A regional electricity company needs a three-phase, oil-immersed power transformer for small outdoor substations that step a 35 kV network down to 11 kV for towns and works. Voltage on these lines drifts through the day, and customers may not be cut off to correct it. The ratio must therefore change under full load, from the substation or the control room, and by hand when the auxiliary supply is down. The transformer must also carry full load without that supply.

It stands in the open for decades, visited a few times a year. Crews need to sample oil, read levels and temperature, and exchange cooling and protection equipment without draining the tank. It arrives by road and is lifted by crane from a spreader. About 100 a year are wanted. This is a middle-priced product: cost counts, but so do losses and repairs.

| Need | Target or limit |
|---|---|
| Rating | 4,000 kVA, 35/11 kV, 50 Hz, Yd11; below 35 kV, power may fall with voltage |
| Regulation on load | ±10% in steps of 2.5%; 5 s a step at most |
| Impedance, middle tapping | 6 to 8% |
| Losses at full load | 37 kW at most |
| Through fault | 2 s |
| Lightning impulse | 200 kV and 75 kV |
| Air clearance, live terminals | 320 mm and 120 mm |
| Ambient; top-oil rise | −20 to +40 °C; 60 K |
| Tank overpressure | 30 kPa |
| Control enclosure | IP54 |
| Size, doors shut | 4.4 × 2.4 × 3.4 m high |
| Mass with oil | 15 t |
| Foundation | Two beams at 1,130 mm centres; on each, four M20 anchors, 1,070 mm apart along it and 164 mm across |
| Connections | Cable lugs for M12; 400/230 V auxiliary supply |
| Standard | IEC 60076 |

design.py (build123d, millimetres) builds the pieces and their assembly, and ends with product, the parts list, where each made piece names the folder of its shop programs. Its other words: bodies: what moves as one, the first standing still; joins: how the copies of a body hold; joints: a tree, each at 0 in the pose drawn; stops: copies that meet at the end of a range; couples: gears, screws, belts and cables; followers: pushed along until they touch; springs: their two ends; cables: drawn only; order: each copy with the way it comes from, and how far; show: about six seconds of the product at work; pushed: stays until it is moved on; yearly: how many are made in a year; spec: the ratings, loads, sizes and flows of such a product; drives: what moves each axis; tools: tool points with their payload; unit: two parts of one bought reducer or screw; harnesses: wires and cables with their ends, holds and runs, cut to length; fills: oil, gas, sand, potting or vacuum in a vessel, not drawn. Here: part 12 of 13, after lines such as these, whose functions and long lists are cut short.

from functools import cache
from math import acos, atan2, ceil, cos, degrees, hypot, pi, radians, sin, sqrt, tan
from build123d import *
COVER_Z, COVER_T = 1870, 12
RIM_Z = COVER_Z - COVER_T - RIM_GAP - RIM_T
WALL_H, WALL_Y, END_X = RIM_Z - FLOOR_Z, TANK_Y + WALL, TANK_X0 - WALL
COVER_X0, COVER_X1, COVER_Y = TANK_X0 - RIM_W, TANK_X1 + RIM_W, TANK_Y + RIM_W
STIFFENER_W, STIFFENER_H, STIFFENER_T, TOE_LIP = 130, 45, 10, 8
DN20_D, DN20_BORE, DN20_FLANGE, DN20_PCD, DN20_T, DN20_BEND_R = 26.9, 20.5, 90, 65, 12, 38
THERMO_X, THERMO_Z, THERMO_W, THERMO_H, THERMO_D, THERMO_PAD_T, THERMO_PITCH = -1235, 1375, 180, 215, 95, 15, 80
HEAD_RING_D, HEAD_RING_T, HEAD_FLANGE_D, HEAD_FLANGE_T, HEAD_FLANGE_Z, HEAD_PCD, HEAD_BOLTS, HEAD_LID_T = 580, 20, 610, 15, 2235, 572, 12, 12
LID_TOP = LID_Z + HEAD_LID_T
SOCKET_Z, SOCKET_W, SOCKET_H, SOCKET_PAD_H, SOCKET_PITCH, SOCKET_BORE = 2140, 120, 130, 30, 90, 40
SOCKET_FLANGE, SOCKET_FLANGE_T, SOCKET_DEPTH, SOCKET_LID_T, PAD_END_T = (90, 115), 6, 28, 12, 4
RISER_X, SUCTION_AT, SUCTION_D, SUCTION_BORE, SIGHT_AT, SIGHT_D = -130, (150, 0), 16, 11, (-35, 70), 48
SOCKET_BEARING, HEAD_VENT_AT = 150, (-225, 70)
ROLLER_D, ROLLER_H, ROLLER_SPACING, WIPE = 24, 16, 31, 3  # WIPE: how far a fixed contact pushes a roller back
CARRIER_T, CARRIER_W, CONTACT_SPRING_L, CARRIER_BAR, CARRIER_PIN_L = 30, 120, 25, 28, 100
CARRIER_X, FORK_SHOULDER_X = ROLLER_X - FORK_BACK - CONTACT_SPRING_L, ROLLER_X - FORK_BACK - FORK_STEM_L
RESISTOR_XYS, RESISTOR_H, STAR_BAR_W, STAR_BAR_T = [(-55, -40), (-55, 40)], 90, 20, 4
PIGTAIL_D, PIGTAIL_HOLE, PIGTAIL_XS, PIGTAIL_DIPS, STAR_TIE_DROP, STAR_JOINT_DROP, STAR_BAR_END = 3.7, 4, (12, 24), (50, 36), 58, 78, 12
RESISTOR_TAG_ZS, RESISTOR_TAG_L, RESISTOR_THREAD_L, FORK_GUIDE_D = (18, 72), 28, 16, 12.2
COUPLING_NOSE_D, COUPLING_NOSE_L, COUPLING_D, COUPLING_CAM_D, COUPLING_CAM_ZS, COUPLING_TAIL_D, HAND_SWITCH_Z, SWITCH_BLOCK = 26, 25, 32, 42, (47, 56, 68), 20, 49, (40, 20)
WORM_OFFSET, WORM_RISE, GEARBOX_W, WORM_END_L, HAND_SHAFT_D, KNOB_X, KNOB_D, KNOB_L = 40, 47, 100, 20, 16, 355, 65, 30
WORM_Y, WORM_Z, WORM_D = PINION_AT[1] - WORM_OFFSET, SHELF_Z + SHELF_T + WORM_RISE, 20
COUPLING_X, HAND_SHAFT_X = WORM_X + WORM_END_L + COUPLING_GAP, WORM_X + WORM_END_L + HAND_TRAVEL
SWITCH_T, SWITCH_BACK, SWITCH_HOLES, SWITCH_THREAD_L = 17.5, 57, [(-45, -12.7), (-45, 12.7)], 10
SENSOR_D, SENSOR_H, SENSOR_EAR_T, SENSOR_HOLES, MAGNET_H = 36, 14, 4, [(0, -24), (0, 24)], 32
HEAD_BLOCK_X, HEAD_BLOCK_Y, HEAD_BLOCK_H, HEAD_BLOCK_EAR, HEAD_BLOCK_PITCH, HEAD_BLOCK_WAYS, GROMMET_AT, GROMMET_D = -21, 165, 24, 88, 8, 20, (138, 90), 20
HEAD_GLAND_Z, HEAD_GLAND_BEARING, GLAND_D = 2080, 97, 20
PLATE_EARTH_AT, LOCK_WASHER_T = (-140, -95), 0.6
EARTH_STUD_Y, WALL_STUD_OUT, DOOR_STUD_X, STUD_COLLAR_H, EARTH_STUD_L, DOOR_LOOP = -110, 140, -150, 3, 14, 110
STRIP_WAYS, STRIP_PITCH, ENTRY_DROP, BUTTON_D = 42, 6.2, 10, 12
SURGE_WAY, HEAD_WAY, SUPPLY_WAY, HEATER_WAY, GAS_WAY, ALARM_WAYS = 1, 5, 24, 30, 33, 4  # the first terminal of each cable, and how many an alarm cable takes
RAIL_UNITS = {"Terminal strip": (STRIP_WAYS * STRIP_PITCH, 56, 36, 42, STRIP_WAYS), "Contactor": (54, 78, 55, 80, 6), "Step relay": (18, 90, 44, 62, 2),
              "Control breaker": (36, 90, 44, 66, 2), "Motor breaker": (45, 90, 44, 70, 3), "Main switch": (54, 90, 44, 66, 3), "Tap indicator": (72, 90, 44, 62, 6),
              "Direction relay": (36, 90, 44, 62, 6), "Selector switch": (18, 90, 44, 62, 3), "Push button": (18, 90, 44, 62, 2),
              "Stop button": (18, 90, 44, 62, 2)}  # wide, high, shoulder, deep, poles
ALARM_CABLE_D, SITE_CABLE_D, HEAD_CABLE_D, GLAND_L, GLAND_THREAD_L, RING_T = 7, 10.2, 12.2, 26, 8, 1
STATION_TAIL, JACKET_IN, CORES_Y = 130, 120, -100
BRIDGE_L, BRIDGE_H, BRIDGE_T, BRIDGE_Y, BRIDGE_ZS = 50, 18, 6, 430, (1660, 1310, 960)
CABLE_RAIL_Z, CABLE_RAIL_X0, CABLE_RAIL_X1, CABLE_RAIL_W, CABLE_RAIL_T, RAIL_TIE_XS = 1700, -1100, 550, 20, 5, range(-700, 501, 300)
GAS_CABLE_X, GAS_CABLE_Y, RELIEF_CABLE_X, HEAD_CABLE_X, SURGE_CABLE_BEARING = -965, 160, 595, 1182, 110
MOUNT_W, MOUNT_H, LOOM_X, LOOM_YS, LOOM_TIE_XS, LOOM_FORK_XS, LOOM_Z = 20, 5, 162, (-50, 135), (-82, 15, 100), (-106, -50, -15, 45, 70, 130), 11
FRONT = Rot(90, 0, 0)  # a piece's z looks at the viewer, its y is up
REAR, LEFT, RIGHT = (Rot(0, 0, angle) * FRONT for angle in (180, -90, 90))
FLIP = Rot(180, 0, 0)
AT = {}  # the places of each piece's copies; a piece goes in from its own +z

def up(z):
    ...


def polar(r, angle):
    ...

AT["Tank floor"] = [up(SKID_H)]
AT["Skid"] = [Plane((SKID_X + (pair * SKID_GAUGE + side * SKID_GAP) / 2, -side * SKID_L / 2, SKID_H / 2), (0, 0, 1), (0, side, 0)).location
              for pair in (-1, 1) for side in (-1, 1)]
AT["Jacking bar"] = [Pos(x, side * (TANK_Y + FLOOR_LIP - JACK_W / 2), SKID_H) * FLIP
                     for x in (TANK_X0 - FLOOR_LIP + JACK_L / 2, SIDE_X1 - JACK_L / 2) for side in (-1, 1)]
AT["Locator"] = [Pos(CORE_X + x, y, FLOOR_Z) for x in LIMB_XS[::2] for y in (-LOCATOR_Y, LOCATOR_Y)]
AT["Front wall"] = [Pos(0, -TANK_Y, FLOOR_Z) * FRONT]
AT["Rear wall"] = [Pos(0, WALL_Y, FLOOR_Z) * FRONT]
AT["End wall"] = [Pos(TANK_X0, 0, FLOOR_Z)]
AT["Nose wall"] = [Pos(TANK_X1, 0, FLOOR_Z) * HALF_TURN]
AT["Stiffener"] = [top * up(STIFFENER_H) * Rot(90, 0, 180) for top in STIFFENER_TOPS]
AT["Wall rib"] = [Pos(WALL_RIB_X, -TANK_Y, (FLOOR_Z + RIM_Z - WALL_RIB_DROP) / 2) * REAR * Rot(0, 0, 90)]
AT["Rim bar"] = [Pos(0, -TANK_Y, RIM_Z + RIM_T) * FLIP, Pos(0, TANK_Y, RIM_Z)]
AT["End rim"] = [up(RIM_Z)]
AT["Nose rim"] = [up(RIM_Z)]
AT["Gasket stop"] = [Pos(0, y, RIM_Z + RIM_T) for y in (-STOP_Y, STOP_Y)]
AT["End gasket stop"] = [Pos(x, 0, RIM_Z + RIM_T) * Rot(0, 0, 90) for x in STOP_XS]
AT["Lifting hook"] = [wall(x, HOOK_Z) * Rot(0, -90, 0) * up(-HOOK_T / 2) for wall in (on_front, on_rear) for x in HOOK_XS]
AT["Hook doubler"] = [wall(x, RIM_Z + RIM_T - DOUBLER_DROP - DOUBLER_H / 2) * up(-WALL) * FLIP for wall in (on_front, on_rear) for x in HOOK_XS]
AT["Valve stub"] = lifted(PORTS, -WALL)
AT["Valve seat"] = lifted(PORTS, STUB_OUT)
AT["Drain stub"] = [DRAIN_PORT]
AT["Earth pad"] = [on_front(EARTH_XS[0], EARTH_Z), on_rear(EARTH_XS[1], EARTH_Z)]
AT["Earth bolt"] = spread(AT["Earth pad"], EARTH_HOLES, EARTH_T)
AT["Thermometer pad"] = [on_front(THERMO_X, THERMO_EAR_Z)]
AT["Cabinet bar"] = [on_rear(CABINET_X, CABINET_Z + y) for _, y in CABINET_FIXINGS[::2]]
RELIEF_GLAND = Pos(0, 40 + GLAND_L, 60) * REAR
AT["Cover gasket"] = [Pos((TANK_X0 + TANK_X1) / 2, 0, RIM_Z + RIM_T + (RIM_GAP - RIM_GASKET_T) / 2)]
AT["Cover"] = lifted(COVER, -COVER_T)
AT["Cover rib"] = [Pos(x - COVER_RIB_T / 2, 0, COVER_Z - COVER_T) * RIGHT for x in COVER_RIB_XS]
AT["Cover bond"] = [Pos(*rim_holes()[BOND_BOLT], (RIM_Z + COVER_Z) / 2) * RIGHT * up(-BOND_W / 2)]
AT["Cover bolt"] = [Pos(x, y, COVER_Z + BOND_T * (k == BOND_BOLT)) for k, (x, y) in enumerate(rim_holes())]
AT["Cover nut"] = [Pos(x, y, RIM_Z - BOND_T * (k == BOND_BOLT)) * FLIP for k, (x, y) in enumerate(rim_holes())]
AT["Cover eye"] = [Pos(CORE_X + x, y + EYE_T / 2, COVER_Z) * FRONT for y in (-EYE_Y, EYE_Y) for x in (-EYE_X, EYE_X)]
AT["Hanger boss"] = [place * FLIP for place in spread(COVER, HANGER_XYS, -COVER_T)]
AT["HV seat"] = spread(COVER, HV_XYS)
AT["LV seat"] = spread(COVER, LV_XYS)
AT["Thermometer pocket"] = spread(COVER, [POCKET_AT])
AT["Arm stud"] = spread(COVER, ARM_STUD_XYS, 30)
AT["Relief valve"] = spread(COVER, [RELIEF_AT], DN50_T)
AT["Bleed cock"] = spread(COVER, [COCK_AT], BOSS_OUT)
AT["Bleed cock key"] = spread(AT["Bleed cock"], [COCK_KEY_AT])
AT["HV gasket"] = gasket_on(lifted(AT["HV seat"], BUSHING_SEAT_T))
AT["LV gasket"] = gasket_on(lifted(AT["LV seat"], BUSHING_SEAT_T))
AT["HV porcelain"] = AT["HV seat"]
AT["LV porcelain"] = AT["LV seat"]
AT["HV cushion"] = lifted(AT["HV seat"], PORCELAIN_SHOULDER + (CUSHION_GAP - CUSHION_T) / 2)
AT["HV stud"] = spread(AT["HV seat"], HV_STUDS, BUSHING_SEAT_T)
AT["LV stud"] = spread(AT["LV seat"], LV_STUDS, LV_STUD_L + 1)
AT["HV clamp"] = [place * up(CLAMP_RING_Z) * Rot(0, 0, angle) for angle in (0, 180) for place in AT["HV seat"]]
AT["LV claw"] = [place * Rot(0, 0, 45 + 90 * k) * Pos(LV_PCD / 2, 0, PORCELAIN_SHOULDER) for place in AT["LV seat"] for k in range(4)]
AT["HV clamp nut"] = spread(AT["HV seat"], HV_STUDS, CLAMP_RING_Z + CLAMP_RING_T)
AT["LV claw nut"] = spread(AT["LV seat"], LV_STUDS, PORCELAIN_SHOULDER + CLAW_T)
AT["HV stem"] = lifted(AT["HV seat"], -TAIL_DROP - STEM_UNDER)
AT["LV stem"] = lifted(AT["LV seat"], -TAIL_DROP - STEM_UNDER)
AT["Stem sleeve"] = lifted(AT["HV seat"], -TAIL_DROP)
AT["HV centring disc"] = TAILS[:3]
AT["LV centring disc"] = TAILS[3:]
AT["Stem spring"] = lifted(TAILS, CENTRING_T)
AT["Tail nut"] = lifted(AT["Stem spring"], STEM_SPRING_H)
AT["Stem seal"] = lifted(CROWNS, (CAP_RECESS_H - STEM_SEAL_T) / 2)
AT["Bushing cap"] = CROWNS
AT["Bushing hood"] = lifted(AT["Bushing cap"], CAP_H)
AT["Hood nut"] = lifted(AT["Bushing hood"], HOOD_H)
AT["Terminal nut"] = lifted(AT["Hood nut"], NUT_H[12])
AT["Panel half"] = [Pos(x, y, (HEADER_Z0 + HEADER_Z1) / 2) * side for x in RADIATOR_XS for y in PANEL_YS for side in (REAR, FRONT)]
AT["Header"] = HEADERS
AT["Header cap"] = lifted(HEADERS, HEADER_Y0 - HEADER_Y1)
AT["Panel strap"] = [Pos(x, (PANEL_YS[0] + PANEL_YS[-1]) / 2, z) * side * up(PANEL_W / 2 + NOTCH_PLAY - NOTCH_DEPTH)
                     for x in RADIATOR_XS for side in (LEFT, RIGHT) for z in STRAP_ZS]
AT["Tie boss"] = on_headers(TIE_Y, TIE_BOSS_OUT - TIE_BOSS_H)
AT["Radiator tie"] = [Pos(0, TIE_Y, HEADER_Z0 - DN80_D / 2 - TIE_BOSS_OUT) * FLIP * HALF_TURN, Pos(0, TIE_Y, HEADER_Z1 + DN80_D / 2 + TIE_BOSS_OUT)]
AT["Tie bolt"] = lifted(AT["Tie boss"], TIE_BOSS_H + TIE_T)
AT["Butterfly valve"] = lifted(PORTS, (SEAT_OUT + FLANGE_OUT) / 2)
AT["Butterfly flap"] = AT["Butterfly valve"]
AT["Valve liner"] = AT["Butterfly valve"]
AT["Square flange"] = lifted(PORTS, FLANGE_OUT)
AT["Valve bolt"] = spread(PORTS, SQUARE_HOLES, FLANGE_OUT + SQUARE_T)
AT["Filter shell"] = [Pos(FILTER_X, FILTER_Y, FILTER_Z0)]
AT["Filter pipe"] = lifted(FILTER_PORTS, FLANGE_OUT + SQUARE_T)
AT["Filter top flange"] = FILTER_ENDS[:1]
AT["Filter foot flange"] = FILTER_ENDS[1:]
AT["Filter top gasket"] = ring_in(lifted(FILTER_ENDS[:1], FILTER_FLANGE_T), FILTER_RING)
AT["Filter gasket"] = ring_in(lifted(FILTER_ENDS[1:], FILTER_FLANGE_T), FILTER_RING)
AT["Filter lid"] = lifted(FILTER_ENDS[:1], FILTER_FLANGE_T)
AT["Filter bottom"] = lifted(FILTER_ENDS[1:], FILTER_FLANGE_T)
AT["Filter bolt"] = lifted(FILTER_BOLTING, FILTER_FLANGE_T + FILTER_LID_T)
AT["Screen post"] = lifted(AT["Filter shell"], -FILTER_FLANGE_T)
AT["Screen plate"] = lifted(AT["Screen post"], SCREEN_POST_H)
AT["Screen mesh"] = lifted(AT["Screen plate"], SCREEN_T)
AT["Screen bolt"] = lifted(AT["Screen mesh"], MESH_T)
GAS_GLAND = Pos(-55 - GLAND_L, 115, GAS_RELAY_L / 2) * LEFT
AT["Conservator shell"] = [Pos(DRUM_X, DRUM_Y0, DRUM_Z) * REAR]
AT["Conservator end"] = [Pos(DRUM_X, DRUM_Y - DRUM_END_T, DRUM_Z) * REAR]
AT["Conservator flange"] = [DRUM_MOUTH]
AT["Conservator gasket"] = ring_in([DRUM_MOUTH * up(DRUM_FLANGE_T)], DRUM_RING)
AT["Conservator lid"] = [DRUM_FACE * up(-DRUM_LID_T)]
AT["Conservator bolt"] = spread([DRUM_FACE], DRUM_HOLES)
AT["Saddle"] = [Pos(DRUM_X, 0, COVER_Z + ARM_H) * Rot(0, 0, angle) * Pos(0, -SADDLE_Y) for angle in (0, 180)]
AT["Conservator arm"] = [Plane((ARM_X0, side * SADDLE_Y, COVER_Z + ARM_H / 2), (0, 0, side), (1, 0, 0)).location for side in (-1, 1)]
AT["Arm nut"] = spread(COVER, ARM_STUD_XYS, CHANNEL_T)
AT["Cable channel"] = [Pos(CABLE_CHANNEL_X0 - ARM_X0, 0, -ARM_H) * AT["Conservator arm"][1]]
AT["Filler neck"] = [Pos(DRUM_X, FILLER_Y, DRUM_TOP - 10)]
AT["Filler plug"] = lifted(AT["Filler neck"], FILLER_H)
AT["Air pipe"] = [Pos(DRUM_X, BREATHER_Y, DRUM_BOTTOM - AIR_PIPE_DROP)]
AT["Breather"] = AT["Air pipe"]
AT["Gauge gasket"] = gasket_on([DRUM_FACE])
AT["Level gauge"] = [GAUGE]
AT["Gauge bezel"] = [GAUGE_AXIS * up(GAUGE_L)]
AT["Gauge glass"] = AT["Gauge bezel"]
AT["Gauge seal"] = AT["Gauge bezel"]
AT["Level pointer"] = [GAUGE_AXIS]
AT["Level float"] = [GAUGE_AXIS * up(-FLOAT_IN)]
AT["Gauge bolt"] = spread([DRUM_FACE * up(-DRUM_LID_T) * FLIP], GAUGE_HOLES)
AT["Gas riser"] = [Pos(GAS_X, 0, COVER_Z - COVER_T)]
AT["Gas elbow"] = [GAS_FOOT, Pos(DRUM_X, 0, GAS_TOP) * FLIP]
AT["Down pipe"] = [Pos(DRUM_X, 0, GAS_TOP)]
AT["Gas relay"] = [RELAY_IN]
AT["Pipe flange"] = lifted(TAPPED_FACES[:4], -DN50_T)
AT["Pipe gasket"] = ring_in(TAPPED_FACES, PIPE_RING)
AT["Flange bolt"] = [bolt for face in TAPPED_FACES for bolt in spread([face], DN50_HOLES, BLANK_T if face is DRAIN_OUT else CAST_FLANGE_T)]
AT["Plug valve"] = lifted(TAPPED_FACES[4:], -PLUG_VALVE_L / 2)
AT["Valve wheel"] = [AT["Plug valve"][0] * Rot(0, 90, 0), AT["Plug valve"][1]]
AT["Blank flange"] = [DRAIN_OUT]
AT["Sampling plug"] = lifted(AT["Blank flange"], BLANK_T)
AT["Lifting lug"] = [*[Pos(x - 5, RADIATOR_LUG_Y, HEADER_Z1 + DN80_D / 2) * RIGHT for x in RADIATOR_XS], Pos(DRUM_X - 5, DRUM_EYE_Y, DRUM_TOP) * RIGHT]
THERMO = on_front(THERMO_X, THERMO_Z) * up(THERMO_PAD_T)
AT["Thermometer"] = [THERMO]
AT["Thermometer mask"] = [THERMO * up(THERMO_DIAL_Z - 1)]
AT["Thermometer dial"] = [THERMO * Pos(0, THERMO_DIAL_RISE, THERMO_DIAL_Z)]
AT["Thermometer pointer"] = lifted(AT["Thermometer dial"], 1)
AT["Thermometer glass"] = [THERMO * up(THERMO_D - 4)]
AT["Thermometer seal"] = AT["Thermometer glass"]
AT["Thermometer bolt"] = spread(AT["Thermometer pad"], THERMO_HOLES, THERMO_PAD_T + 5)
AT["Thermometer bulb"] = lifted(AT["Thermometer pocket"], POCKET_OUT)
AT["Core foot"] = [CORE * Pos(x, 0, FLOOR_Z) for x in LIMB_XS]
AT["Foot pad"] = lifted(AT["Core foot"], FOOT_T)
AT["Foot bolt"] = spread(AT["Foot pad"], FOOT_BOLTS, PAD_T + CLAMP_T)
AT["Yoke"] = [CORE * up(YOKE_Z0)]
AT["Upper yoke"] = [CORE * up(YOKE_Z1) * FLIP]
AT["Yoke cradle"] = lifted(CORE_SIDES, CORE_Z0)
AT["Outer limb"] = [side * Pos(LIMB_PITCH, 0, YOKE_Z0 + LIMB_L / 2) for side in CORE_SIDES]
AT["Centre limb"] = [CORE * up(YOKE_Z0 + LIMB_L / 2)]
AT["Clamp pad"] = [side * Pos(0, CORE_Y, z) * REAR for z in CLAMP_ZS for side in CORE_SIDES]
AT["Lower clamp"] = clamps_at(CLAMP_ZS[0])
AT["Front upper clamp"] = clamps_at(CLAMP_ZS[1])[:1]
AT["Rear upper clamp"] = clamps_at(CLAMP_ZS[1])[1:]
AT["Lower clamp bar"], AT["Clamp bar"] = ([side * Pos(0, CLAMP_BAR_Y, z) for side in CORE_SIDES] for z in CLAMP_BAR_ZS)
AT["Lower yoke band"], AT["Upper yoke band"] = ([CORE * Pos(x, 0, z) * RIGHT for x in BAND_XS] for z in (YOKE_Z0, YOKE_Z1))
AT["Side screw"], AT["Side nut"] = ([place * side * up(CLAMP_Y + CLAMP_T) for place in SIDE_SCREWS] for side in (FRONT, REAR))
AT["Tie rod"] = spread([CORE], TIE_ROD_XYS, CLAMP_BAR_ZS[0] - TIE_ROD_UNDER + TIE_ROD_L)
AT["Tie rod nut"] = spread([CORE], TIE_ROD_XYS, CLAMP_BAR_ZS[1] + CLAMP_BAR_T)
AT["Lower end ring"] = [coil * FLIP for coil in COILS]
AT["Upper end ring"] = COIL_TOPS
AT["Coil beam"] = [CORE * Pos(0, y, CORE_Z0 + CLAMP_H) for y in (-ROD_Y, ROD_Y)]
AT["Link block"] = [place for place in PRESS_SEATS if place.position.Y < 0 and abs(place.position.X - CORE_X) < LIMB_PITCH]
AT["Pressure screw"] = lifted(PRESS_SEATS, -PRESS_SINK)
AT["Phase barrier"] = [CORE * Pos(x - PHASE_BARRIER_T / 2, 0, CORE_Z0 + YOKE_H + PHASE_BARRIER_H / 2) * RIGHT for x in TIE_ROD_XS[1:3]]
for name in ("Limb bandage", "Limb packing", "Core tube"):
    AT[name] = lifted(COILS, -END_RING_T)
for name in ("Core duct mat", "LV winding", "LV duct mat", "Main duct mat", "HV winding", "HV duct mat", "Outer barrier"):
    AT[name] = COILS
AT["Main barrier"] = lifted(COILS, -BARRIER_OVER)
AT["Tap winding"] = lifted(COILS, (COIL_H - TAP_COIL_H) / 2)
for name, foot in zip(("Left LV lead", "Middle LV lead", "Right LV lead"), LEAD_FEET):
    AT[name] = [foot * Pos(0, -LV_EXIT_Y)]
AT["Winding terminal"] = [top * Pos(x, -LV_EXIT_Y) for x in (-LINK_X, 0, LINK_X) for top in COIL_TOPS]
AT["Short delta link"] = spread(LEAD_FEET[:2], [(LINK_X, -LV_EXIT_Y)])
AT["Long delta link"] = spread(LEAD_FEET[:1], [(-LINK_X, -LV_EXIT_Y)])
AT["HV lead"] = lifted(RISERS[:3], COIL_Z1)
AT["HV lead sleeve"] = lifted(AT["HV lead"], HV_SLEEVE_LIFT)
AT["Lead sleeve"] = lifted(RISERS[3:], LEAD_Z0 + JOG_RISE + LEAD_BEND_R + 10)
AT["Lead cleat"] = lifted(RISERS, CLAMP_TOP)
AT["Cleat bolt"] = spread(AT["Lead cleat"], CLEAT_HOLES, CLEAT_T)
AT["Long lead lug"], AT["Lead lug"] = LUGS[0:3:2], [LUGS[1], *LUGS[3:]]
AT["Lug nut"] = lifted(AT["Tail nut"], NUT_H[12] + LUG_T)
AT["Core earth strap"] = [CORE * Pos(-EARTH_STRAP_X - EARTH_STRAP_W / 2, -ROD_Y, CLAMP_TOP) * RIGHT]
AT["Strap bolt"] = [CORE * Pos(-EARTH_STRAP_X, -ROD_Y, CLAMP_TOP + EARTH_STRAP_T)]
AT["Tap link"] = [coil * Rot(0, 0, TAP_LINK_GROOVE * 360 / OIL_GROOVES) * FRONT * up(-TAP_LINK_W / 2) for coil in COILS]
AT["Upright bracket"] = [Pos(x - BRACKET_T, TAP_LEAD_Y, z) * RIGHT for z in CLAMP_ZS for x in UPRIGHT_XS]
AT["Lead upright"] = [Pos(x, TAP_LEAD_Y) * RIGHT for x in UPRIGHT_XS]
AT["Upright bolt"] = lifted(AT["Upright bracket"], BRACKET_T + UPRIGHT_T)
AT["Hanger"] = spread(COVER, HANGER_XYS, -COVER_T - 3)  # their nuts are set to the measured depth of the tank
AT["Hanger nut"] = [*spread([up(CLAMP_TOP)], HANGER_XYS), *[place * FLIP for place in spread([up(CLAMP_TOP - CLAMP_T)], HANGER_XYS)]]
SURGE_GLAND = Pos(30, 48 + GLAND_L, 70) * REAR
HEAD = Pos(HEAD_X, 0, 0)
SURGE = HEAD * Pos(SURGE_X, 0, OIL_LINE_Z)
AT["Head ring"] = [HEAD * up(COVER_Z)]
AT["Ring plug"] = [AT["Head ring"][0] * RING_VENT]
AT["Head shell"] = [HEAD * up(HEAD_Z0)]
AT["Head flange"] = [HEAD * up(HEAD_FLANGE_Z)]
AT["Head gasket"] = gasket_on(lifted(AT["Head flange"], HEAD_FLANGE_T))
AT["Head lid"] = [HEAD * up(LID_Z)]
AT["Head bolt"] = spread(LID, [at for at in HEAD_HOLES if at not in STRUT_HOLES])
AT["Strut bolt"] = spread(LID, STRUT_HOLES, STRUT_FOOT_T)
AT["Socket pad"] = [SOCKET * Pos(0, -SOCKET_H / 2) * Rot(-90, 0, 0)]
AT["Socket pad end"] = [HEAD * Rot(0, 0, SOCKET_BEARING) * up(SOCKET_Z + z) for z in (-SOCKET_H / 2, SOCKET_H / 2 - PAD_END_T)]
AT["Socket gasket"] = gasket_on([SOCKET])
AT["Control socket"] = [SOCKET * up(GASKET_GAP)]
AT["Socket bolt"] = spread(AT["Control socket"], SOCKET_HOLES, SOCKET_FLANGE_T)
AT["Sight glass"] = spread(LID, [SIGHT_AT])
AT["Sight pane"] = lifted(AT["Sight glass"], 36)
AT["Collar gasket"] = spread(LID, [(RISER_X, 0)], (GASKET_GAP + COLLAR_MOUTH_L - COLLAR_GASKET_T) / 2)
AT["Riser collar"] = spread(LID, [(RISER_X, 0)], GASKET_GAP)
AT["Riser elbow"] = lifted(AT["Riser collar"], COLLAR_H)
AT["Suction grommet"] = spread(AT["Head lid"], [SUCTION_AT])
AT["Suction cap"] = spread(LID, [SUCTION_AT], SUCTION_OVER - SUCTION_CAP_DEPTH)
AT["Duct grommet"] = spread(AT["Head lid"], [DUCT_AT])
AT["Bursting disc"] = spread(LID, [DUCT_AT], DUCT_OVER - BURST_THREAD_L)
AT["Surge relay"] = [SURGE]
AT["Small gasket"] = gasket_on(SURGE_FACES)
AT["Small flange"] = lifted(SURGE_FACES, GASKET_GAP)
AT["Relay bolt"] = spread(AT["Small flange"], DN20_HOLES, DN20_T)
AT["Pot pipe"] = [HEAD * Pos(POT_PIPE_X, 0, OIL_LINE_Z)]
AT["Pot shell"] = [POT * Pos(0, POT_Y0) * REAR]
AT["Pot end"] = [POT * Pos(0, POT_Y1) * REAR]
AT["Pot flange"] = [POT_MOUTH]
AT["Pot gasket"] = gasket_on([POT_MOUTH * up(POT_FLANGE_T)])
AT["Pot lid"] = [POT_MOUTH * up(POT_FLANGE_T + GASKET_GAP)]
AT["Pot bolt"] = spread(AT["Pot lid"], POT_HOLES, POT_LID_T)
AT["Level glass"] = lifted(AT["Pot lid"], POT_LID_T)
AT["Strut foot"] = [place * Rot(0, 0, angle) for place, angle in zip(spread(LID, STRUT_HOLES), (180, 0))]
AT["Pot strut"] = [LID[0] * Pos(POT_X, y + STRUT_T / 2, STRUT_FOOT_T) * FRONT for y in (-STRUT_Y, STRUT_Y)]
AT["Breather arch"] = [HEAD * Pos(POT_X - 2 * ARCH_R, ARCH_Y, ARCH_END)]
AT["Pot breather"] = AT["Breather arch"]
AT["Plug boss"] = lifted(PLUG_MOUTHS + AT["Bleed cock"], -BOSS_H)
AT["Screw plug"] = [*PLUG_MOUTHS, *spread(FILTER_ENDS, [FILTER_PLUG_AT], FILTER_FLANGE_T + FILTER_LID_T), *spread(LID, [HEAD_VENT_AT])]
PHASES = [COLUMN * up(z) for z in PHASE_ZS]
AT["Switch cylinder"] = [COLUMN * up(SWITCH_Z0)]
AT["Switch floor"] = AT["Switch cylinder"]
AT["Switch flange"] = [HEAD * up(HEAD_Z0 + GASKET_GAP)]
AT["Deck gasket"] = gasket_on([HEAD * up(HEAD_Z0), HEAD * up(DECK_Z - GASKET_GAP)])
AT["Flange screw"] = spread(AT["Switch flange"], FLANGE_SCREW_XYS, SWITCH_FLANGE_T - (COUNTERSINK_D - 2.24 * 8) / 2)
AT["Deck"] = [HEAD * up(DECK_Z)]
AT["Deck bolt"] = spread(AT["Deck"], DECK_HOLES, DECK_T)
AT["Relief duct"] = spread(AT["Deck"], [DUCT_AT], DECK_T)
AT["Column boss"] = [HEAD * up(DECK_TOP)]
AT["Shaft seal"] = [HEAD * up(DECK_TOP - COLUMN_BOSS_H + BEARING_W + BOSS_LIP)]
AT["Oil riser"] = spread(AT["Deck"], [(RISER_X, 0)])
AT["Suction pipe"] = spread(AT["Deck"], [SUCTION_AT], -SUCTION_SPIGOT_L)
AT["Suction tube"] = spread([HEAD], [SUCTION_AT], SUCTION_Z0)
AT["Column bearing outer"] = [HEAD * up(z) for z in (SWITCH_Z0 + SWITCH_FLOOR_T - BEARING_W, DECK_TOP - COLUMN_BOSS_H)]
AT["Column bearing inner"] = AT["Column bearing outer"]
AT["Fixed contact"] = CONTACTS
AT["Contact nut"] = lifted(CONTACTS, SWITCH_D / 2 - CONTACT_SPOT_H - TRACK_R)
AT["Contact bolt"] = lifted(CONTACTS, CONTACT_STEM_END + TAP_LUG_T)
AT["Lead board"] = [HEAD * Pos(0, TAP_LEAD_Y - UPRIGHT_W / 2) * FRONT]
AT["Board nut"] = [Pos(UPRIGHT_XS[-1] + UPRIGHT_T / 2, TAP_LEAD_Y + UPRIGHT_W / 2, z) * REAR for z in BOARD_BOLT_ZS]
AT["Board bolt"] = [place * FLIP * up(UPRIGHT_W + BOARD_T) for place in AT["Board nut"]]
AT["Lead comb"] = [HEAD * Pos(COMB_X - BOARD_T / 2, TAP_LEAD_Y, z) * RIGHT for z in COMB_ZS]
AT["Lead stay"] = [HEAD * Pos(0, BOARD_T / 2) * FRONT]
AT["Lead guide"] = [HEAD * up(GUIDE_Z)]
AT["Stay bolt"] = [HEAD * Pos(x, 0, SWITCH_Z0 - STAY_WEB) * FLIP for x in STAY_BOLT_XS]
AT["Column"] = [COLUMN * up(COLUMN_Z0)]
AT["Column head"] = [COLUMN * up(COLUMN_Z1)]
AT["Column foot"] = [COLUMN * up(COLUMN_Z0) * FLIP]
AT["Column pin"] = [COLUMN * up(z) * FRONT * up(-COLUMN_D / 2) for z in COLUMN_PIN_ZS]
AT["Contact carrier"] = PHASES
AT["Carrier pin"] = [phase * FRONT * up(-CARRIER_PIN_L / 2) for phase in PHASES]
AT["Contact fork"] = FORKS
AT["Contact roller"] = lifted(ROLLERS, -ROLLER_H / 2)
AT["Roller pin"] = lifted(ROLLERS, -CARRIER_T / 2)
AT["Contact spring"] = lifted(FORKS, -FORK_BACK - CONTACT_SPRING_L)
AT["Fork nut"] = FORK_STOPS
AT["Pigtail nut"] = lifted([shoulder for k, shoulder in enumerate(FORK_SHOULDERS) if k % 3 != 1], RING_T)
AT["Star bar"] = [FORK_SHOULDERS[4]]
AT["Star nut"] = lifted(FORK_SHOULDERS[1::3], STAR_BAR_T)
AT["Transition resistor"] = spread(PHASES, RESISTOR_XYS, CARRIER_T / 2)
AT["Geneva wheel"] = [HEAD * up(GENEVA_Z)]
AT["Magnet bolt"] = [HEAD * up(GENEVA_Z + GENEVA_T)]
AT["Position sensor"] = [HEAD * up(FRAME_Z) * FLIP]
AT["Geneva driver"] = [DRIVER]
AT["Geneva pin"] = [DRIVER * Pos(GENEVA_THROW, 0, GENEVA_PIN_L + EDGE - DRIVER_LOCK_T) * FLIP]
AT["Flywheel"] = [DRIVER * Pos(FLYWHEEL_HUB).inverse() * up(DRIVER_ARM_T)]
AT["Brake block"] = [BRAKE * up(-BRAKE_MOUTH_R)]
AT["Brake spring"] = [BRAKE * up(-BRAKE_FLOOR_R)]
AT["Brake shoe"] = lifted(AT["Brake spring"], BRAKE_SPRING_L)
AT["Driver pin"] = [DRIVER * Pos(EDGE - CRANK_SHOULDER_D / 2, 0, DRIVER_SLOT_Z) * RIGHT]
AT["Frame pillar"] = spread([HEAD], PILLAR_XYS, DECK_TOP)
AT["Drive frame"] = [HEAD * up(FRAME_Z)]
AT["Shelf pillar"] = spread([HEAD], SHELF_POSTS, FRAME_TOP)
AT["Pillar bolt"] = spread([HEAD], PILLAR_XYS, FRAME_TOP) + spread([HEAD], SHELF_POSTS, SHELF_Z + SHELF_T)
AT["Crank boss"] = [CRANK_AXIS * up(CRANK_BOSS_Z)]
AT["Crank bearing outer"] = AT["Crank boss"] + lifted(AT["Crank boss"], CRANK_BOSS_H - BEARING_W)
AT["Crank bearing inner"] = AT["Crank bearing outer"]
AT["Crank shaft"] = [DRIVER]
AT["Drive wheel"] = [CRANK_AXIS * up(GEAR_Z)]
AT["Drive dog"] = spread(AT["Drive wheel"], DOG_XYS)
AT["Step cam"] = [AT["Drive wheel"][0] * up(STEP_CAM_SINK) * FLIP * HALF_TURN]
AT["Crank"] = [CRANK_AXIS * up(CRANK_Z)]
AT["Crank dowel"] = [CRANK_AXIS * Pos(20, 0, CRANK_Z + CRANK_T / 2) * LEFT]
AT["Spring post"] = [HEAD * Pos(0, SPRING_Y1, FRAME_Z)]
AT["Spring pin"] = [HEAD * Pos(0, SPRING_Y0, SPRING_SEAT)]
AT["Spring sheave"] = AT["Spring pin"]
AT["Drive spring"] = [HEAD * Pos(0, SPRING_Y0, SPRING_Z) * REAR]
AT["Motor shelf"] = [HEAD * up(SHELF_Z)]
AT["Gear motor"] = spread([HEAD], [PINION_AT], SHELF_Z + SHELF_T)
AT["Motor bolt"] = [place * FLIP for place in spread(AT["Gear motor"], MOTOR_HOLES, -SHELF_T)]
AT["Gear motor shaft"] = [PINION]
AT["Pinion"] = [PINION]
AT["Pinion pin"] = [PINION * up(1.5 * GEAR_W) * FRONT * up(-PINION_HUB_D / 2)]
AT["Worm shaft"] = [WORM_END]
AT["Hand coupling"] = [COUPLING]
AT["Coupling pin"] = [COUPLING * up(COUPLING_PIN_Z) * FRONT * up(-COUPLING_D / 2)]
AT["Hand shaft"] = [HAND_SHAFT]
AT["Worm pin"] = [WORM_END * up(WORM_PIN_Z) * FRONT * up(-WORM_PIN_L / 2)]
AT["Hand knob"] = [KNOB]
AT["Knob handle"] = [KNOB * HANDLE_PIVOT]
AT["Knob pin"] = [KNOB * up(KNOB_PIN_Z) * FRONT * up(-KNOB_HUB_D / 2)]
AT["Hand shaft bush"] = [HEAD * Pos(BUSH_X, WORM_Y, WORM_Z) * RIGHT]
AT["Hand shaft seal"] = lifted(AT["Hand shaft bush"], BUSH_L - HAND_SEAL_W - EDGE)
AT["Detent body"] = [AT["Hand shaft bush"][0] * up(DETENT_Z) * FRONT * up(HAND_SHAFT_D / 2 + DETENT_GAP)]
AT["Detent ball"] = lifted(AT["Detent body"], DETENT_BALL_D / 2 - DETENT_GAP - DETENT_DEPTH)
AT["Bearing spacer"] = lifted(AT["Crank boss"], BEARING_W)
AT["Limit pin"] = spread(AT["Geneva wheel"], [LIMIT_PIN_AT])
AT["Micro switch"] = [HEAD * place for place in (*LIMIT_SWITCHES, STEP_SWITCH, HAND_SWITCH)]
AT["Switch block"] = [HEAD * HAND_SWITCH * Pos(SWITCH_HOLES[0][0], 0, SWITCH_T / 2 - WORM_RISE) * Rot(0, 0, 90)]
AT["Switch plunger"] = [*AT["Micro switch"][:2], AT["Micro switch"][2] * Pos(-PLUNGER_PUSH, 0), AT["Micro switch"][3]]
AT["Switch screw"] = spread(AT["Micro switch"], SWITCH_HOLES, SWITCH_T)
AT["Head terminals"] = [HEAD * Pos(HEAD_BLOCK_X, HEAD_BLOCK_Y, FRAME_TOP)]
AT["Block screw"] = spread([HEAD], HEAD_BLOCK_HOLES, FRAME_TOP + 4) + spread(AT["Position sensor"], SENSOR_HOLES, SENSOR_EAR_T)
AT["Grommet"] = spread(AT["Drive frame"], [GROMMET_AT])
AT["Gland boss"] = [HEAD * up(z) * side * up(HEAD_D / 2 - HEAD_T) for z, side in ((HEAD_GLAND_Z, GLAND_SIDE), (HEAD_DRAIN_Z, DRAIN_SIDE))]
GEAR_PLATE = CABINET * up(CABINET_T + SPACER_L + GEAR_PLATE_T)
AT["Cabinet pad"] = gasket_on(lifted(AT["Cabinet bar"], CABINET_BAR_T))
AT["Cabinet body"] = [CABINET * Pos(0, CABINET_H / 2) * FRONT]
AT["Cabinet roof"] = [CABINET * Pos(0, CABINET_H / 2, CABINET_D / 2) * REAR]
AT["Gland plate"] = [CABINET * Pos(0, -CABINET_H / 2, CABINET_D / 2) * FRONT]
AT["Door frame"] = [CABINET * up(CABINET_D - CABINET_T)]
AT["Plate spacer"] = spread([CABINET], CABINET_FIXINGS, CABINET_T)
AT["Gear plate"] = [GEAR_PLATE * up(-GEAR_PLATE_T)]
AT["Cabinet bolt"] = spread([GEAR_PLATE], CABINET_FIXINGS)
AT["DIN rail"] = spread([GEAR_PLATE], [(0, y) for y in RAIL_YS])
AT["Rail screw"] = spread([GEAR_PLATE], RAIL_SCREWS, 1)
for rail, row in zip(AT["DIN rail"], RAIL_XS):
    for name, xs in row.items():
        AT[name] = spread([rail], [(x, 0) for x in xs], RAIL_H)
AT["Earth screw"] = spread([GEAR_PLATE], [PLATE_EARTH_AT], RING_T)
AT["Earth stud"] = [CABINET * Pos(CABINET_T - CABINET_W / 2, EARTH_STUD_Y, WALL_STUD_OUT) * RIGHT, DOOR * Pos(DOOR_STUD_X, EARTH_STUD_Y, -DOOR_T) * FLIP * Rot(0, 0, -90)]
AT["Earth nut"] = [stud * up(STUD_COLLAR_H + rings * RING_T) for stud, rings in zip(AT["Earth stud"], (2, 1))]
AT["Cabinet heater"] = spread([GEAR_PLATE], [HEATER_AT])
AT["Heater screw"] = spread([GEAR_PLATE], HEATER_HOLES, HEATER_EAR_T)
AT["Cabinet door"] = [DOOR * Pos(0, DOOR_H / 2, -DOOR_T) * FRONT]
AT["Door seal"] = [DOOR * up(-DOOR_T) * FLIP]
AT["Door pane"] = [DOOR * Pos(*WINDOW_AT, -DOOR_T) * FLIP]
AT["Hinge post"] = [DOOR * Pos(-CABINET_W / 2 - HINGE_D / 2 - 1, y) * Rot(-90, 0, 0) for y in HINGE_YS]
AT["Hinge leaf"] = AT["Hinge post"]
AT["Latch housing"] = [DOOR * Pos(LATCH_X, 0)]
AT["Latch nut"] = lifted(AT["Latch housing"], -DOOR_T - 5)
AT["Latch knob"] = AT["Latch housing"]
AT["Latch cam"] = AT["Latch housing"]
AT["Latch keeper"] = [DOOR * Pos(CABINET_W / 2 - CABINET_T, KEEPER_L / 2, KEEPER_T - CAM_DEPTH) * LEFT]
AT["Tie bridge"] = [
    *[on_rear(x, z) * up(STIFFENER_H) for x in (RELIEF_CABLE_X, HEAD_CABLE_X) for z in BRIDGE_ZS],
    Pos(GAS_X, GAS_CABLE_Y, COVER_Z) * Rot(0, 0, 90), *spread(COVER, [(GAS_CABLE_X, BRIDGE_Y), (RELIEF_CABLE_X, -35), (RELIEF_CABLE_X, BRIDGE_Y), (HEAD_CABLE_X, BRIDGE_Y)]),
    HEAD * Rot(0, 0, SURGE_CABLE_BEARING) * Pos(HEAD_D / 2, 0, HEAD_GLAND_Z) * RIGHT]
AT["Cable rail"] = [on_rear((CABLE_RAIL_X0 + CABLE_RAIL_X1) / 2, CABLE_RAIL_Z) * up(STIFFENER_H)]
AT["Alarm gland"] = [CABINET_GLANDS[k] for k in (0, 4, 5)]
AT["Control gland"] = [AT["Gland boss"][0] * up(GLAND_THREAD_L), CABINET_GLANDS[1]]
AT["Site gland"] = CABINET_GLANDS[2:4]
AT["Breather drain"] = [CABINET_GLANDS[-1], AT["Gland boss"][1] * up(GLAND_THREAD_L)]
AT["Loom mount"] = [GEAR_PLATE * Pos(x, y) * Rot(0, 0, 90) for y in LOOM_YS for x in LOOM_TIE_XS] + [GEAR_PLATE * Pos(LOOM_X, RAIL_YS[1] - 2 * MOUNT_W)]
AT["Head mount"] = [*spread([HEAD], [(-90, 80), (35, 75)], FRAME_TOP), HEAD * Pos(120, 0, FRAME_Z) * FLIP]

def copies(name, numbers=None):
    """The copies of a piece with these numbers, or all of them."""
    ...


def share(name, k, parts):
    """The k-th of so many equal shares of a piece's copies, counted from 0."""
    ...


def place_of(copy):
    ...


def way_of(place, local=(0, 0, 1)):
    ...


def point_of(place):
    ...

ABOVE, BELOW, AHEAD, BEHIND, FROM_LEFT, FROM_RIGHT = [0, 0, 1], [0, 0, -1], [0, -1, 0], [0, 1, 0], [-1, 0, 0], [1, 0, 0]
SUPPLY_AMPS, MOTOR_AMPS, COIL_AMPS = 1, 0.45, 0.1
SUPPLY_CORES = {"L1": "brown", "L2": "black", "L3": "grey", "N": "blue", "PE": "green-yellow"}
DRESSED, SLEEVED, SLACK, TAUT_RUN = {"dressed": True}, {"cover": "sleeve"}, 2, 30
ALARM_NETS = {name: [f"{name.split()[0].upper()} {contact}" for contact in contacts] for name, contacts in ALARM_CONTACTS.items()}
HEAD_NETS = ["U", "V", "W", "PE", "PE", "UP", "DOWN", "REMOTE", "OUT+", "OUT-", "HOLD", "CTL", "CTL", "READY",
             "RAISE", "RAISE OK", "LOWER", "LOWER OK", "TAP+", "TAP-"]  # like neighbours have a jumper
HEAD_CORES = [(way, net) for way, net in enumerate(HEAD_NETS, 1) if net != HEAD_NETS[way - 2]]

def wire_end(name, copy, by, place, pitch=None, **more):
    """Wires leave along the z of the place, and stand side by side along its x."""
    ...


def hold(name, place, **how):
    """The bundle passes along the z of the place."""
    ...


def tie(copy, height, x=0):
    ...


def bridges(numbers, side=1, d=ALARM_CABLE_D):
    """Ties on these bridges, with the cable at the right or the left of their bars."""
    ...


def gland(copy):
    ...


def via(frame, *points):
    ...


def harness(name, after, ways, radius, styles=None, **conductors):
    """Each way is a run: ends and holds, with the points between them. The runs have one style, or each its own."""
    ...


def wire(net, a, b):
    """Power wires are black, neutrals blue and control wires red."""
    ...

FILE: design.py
def pigtail(k, net, tag, target, *stops):
    """From a tag of the k-th resistor down through the carrier, which holds it, and under this to the last stops at a target."""
    resistor, height, y = f"Transition resistor-{k + 1}", RESISTOR_TAG_ZS[tag], RESISTOR_XYS[k % 2][1]
    hole, dip = PHASES[k // 2] * Pos(PIGTAIL_XS[tag], y), (0, 0, -PIGTAIL_DIPS[tag])
    way = [wire_end("resistor", resistor, "solder", place_of(resistor) * Pos(RESISTOR_TAG_L, 0, height) * RIGHT), *via(hole, (0, 0, CARRIER_T / 2 + height)),
           hold("carrier", hole, by=f"Contact carrier-{k // 2 + 1}"), *via(hole, dip), *via(target, dip), *stops]
    end = stops[-1][0]
    return harness(f"Resistor {k + 1} {end} wire", "Pigtail nut-1", [way], (15, 18)[tag], wires=[[net, "resistor.1", f"{end}.1", "6 mm2 PTFE flex white"]])


def resistor_wires(k):
    """From a side fork through its resistor to the star bar; they carry the load only within the 35 ms of a tap change."""
    phase, side = PHASES[k // 2], k % 2 * 2 - 1
    stud, edge = phase * Pos(FORK_SHOULDER_X, side * ROLLER_SPACING), phase * Pos(FORK_SHOULDER_X - STAR_BAR_T / 2, side * (STAR_BAR_W + PIGTAIL_D) / 2)
    ring = wire_end("fork", f"Contact fork-{k // 2 * 3 + 2 + side}", "ring M8", stud * FLIP, row=way_of(phase, FROM_LEFT))
    bar = [hold("bar", edge * up(-STAR_TIE_DROP), tie="Star bar-1"), wire_end("star", "Star bar-1", "solder", edge * up(-STAR_JOINT_DROP))]
    return [pigtail(k, f"R{k + 1}", 0, stud, ring), pigtail(k, "STAR", 1, edge, *bar)]


def head_ways(first, count, rise, side=-1):
    """So many ways of the head's terminal block, on its inner or outer row, and the height to which their wires rise."""
    place = AT["Head terminals"][0] * Pos((first + (count - HEAD_BLOCK_WAYS) / 2 - 1) * HEAD_BLOCK_PITCH, 8 * side, HEAD_BLOCK_H)
    return [wire_end("block", "Head terminals-1", "spring", place, HEAD_BLOCK_PITCH), [*point_of(place)[:2], rise]]


def head_wires(first, *ends):
    return [wire(HEAD_NETS[first + k - 1], f"block.{k + 1}", end) for k, end in enumerate(ends)]


def switch_end(name, k):
    return wire_end(name, f"Micro switch-{k}", "screw", AT["Micro switch"][k - 1] * Pos(-SWITCH_BACK, 0, SWITCH_T / 2) * LEFT, 20)


def head_harnesses():
    motor = [*head_ways(1, 4, 2065), *via(HEAD, (-90, 120, 2065), (-90, 115, 2014)), tie("Head mount-1", MOUNT_H + 4), *via(HEAD, (-90, 40, 2014), (-108, 0, 2014)),
             *[hold(f"riser {k}", HEAD * Pos(RISER_X + DN20_D / 2 + 4.5, 0, z), tie="Oil riser-1") for k, z in enumerate((2065, 2120), 1)],
             *via(HEAD, (-102, 0, WORM_Z), (-41, 10, WORM_Z)), wire_end("motor", "Gear motor-1", "lead", AT["Gear motor"][0] * Pos(-120, 25, WORM_RISE) * REAR, 3)]
    socket = [*head_ways(5, 6, SOCKET_Z), *via(HEAD, (*polar(200, SOCKET_BEARING), SOCKET_Z)),
              wire_end("socket", "Control socket-1", "ferrule", AT["Control socket"][0] * up(SOCKET_DEPTH) * FLIP, 5)]
    step = [*head_ways(11, 2, 2055), *via(HEAD, (0, 143, 2055), (35, 143, 2055), (35, 110, 2012)), tie("Head mount-2", MOUNT_H + 2),
            *via(HEAD, (35, 50, 2012), (0, 30, 2014)), switch_end("step", 3)]
    hand = [*head_ways(13, 2, 2095), *via(HEAD, (42, 135, 2095), (52, 85, 2095), (SUCTION_AT[0], 50, 2065), (SUCTION_AT[0], 11, 2065)),
            *[hold(f"pipe {k}", HEAD * Pos(SUCTION_AT[0], SUCTION_D / 2 + 2.5, z), tie="Suction pipe-1") for k, z in enumerate((2095, 2140), 1)],
            *via(HEAD, (SUCTION_AT[0], 11, WORM_Z), (COUPLING_X + HAND_SWITCH_Z, 11, WORM_Z)), switch_end("hand", 4)]
    fork, branch = hold("fork", HEAD * Pos(124, 68, 1965) * FRONT), hold("branch", HEAD * Pos(120, 25, 1983) * FRONT)
    limits = [[*head_ways(15, 6, 2075), *via(HEAD, (100, 160, 2075), (130, 127, 2075), (*GROMMET_AT, 2075), (*GROMMET_AT, 1965)), fork,
               *via(HEAD, (122, 56, 1965), (120, 38, 1983)), branch, tie("Head mount-3", MOUNT_H + 2), *via(HEAD, (120, -30, 1983), (150, -70, 1981), (125, -91, 1981)), switch_end("lower", 2)],
              [fork, *via(HEAD, (108, 78, 1981)), switch_end("raise", 1)],
              [branch, *via(HEAD, (95, 0, 1983)), wire_end("sensor", "Position sensor-1", "lead", AT["Position sensor"][0] * Pos(SENSOR_D / 2, 0, SENSOR_H / 2) * RIGHT, 3)]]
    return [harness("Motor lead", "@spring drive", [motor], 18, SLEEVED, wires=head_wires(1, *[f"motor.{k}" for k in range(1, 5)])),
            harness("Socket wires", "Control socket-1", [socket], 18, SLEEVED, wires=head_wires(5, *[f"socket.{k}" for k in range(1, 7)])),
            harness("Step switch wires", "Head mount-2", [step], 10, DRESSED, wires=head_wires(11, "step.1", "step.2")),
            harness("Interlock wires", "@spring drive", [hand], 10, DRESSED, wires=head_wires(13, "hand.1", "hand.2")),
            harness("Limit switch wires", "Head mount-3", limits, 10, DRESSED, wires=head_wires(15, "raise.1", "raise.2", "lower.1", "lower.2", "sensor.1", "sensor.2"))]


def unit_end(name, copy, side, first=1, count=None):
    """So many terminals at the top or the foot of a unit in the cabinet."""
    w, h, shoulder, _, poles = RAIL_UNITS[copy.rpartition("-")[0]]
    x = (first + ((count or poles) - poles) / 2 - 1) * w / poles
    return wire_end(name, copy, "ferrule", place_of(copy) * Pos(x, side * h / 2, shoulder - ENTRY_DROP) * Rot(-90 * side, 0, 0), w / poles)


def over_rim(last, z):
    """From a tie on the cover round the rim, and down to the stiffeners at a height."""
    x, _, top = last[1]["at"]
    return [last, [x, COVER_Y + 20, top], [x, COVER_Y + 20, RIM_Z - 30], [x, WALL_Y + STIFFENER_H + BRIDGE_H, z]]


def into_cabinet(ties, sag, copy, first, count):
    """Down a stiffener, through a drip loop into a gland, and on to the terminals."""
    (x0, y0, z0), (x1, y1, _) = ties[-1][1]["at"], point_of(place_of(copy))
    return [*ties, [x0, y0, z0 - sag], [x1, y1, z0 - sag], gland(copy), unit_end("cabinet", "Terminal strip-1", -1, first, count)]


def alarm_cable(name, outlet, way):
    cores = [[net, str(k), str(k), colour, COIL_AMPS] for k, (net, colour) in enumerate(zip(ALARM_NETS[name], ("brown", "black", "grey")), 1)]
    cable = {"kind": "4x1 grey cable", "d": ALARM_CABLE_D, "from": "contacts", "to": "cabinet", "cores": [*cores, ["PE", "4", "4", "green-yellow"]]}
    return harness(f"{name} cable", "Thermometer-1", [[wire_end("contacts", f"{name}-1", "lead", AT[name][0] * outlet), *way]], 30, cables=[cable])


def outdoor_cables():
    level, lid, (surge_x, _, surge_z) = COVER_Z + BRIDGE_H, LID_TOP + ALARM_CABLE_D / 2, point_of(SURGE * SURGE_GLAND)
    gas_x, _, gas_z = point_of(AT["Gas relay"][0] * GAS_GLAND)
    rail_y = WALL_Y + STIFFENER_H + CABLE_RAIL_T + ALARM_CABLE_D / 2
    gas = [[gas_x, GAS_CABLE_Y, gas_z], [gas_x + 40, GAS_CABLE_Y, level], *bridges([7]), [GAS_CABLE_X, GAS_CABLE_Y, level], *over_rim(*bridges([8]), CABLE_RAIL_Z),
           *[hold(f"rail {k}", Pos(x, rail_y, CABLE_RAIL_Z) * RIGHT, tie="Cable rail-1") for k, x in enumerate(RAIL_TIE_XS, 1)],
           [RELIEF_CABLE_X - ALARM_CABLE_D, rail_y + 10, CABLE_RAIL_Z], *into_cabinet(bridges((1, 2, 3), -1), 130, "Alarm gland-2", GAS_WAY, ALARM_WAYS)]
    relief = [*via(AT["Relief valve"][0] * RELIEF_GLAND, (0, 0, 25)), *via(place_of("Tie bridge-9"), (BRIDGE_T, -25, BRIDGE_H)), *bridges([9]),
              *over_rim(*bridges([10]), CABLE_RAIL_Z), *into_cabinet(bridges((1, 2, 3), 1), 90, "Alarm gland-3", GAS_WAY + ALARM_WAYS, ALARM_WAYS)]
    surge = [[surge_x, 125, surge_z], [surge_x, 125, lid], *via(HEAD, (*polar(HEAD_FLANGE_D / 2 + 30, SURGE_CABLE_BEARING), lid + 5),
                                                              (*polar(HEAD_FLANGE_D / 2 + 20, SURGE_CABLE_BEARING), HEAD_FLANGE_Z - 25)),
             *bridges([12]), [HEAD_CABLE_X - ALARM_CABLE_D, 290, level], *over_rim(*bridges([11], -1), CABLE_RAIL_Z),
             *into_cabinet(bridges((4, 5, 6), -1), 70, "Alarm gland-1", SURGE_WAY, ALARM_WAYS)]
    head = [*head_ways(1, HEAD_BLOCK_WAYS, HEAD_GLAND_Z, 1), gland("Control gland-1"), *via(HEAD, (*polar(360, HEAD_GLAND_BEARING), HEAD_GLAND_Z)),
            [HEAD_CABLE_X + HEAD_CABLE_D, 365, level], *over_rim(*bridges([11], 1, HEAD_CABLE_D), CABLE_RAIL_Z),
            *into_cabinet(bridges((4, 5, 6), 1, HEAD_CABLE_D), 110, "Control gland-2", HEAD_WAY, len(HEAD_CORES))]
    cores = [[net, str(way), str(k), "green-yellow" if net == "PE" else "black", *wire(net, "", "")[4:]] for k, (way, net) in enumerate(HEAD_CORES, 1)]
    outlet = THERMO * Pos(15, -THERMO_H / 2 - 18, THERMO_D / 2) * FRONT
    tail = [wire_end("contacts", "Thermometer-1", "lead", outlet), wire_end("station", None, "open", outlet * Pos(12, 0, STATION_TAIL) * FLIP)]
    contacts = [[net, str(k), str(k), colour] for k, (net, colour) in enumerate((("OIL COMMON", "brown"), ("OIL ALARM", "black"), ("OIL TRIP", "grey"), ("PE", "green-yellow")), 1)]
    return [alarm_cable("Gas relay", GAS_GLAND, gas), alarm_cable("Relief valve", RELIEF_GLAND, relief), alarm_cable("Surge relay", SURGE_GLAND, surge),
            harness("Head cable", "Control gland-1", [head], 48, cables=[{"kind": "18x0.75 grey cable", "d": HEAD_CABLE_D, "from": "block", "to": "cabinet", "cores": cores}]),
            harness("Thermometer lead", "Thermometer-1", [tail], 0, cables=[{"kind": "4x1.5 black rubber cable", "d": 10, "from": "contacts", "to": "station", "cores": contacts}])]


def stud_end(name, k, way, lift=0):
    """A ring on the k-th earth stud, whose x is up."""
    return wire_end(name, f"Earth stud-{k}", "ring M6", AT["Earth stud"][k - 1] * up(STUD_COLLAR_H + lift) * way, row=way_of(AT["Earth stud"][k - 1]))


def cabinet_loom():
    """One trunk runs under the middle rail and back over it, with a branch to each row of terminals."""
    units = {"raise": "Contactor-1", "lower": "Contactor-2", "raise step": "Step relay-1", "lower step": "Step relay-2",
             "control": "Control breaker-1", "motor": "Motor breaker-1", "main": "Main switch-1"}
    panel = {"memory": "Direction relay-1", "dial": "Tap indicator-1", "select": "Selector switch-1", "up": "Push button-1", "down": "Push button-2", "stop": "Stop button-1"}
    head = {net: f"head.{k}" for k, (_, net) in enumerate(HEAD_CORES, 1)}
    rows = ([*[unit_end(f"{name} foot", copy, -1) for name, copy in units.items()], unit_end("head", "Terminal strip-1", 1, HEAD_WAY, len(HEAD_CORES)),
             unit_end("supply", "Terminal strip-1", 1, SUPPLY_WAY, len(SUPPLY_CORES)), unit_end("heater", "Terminal strip-1", 1, HEATER_WAY, 2)],
            [*[unit_end(f"{name} top", copy, 1) for name, copy in units.items()], *[unit_end(name, copy, -1) for name, copy in panel.items()]])
    trunk, branches = [], []
    for row, (y, ends) in enumerate(zip(LOOM_YS, rows)):
        stops = dict(tie(copy, LOOM_Z) for copy in share("Loom mount", row, len(LOOM_YS)))
        for end in ends:
            x, _, z = (GEAR_PLATE.inverse() * Pos(*end[1]["at"])).position
            _, k, at = min((abs(at - x), k, at) for k, at in enumerate(LOOM_FORK_XS, 1) if abs(at - x) >= 10)
            fork = hold(f"fork {row * len(LOOM_FORK_XS) + k}", GEAR_PLATE * Pos(at, y, LOOM_Z) * RIGHT)
            stops.update([fork])
            branches.append([fork, *via(GEAR_PLATE, (x, y, LOOM_Z), (x, y, z)), end])
        trunk.append(sorted(stops.items(), key=lambda stop: stop[1]["at"][0]))
    earth = wire_end("plate", "Earth screw-1", "ring M5", GEAR_PLATE * Pos(PLATE_EARTH_AT) * REAR)
    start, low, high = via(GEAR_PLATE, (PLATE_EARTH_AT[0], LOOM_YS[0], LOOM_Z), *[(LOOM_X, y, LOOM_Z) for y in LOOM_YS])
    wall = hold("to wall", GEAR_PLATE * Pos(PLATE_EARTH_AT[0] + MOUNT_W, LOOM_YS[0], LOOM_Z) * RIGHT)
    branches.append([wall, *via(GEAR_PLATE, (-LOOM_X, LOOM_YS[0], LOOM_Z)), *via(AT["Earth stud"][0], (LOOM_YS[0] - EARTH_STUD_Y, 0, 2 * STUD_COLLAR_H)), stud_end("wall", 1, RIGHT)])
    main = [earth, start, wall, *trunk[0][::-1], low, tie(copies("Loom mount")[-1], LOOM_Z), high, *trunk[1]]
    # A contactor's poles: three main contacts, a spare make contact, break contact, coil. The direction relay's: common, two contacts, two coils, neutral
    chains = {
        "PE": ["supply.5", "plate.1"], "N": ["supply.4", "control top.2"],
        **{f"L{k}": [f"supply.{k}", f"main top.{k}"] for k in (1, 2, 3)},
        "S1": ["main foot.1", "motor top.1", "control top.1"], "S2": ["main foot.2", "motor top.2"], "S3": ["main foot.3", "motor top.3"],
        **{f"T{k}": [f"motor foot.{k}", f"lower top.{k}", f"raise top.{k}"] for k in (1, 2, 3)},
        **{net: [f"lower foot.{4 - k}", f"raise foot.{k}", head[net]] for k, net in enumerate("UVW", 1)},
        "L CTL": ["heater.1", "control foot.1", "stop.1", "dial.1"],
        "N CTL": ["heater.2", "control foot.2", "raise foot.6", "lower foot.6", "lower step top.2", "raise step top.2", "dial.2", "memory.6"],
        "READY": ["stop.2", head["READY"]], "CTL": [head["CTL"], "select.1"], "LOCAL": ["select.2", "up.1", "down.1"], "REMOTE": ["select.3", head["REMOTE"]],
        "UP": [head["UP"], "up.2", "raise step top.1"], "DOWN": [head["DOWN"], "down.2", "lower step top.1"], "HOLD": [head["HOLD"], "memory.1"],
        "RAISE": ["memory.2", "raise step foot.1", head["RAISE"]], "LOWER": ["memory.3", "lower step foot.1", head["LOWER"]],
        "RAISE OK": [head["RAISE OK"], "lower foot.5"], "RAISE COIL": ["lower top.5", "raise top.6", "memory.4"],
        "LOWER OK": [head["LOWER OK"], "raise foot.5"], "LOWER COIL": ["raise top.5", "lower top.6", "memory.5"],
        **{net: [head[net], f"dial.{k}"] for k, net in enumerate(("TAP+", "TAP-", "OUT+", "OUT-"), 3)}}
    return harness("Cabinet loom", "Earth screw-1", [main, *branches], 10, DRESSED,
                   wires=[*[wire(net, a, b) for net, pins in chains.items() for a, b in zip(pins, pins[1:])], wire("PE", head["PE"], "wall.1")])


def door_earth():
    """It hangs in a loop between the two studs, beside the hinges."""
    loop = [via(stud, (-DOOR_LOOP, 0, EARTH_STUD_L))[0] for stud in AT["Earth stud"]]
    return harness("Door earth", "@door", [[stud_end("wall", 1, LEFT, RING_T), *loop, stud_end("door", 2, LEFT)]], 30,
                   wires=[["PE", "wall.1", "door.1", "6 mm2 flex green-yellow"]])


def supply_cable():
    way = [wire_end("station", None, "open", place_of("Site gland-2") * up(STATION_TAIL) * FLIP), gland("Site gland-2"),
           unit_end("cabinet", "Terminal strip-1", -1, SUPPLY_WAY, len(SUPPLY_CORES))]
    cores = [[net, str(k), str(k), colour, *[SUPPLY_AMPS] * (net != "PE")] for k, (net, colour) in enumerate(SUPPLY_CORES.items(), 1)]
    return harness("Station supply", "Earth screw-1", [way], 0,
                   cables=[{"kind": "5x1.5 black mains cable", "d": SITE_CABLE_D, "from": "station", "to": "cabinet", "cores": cores}])
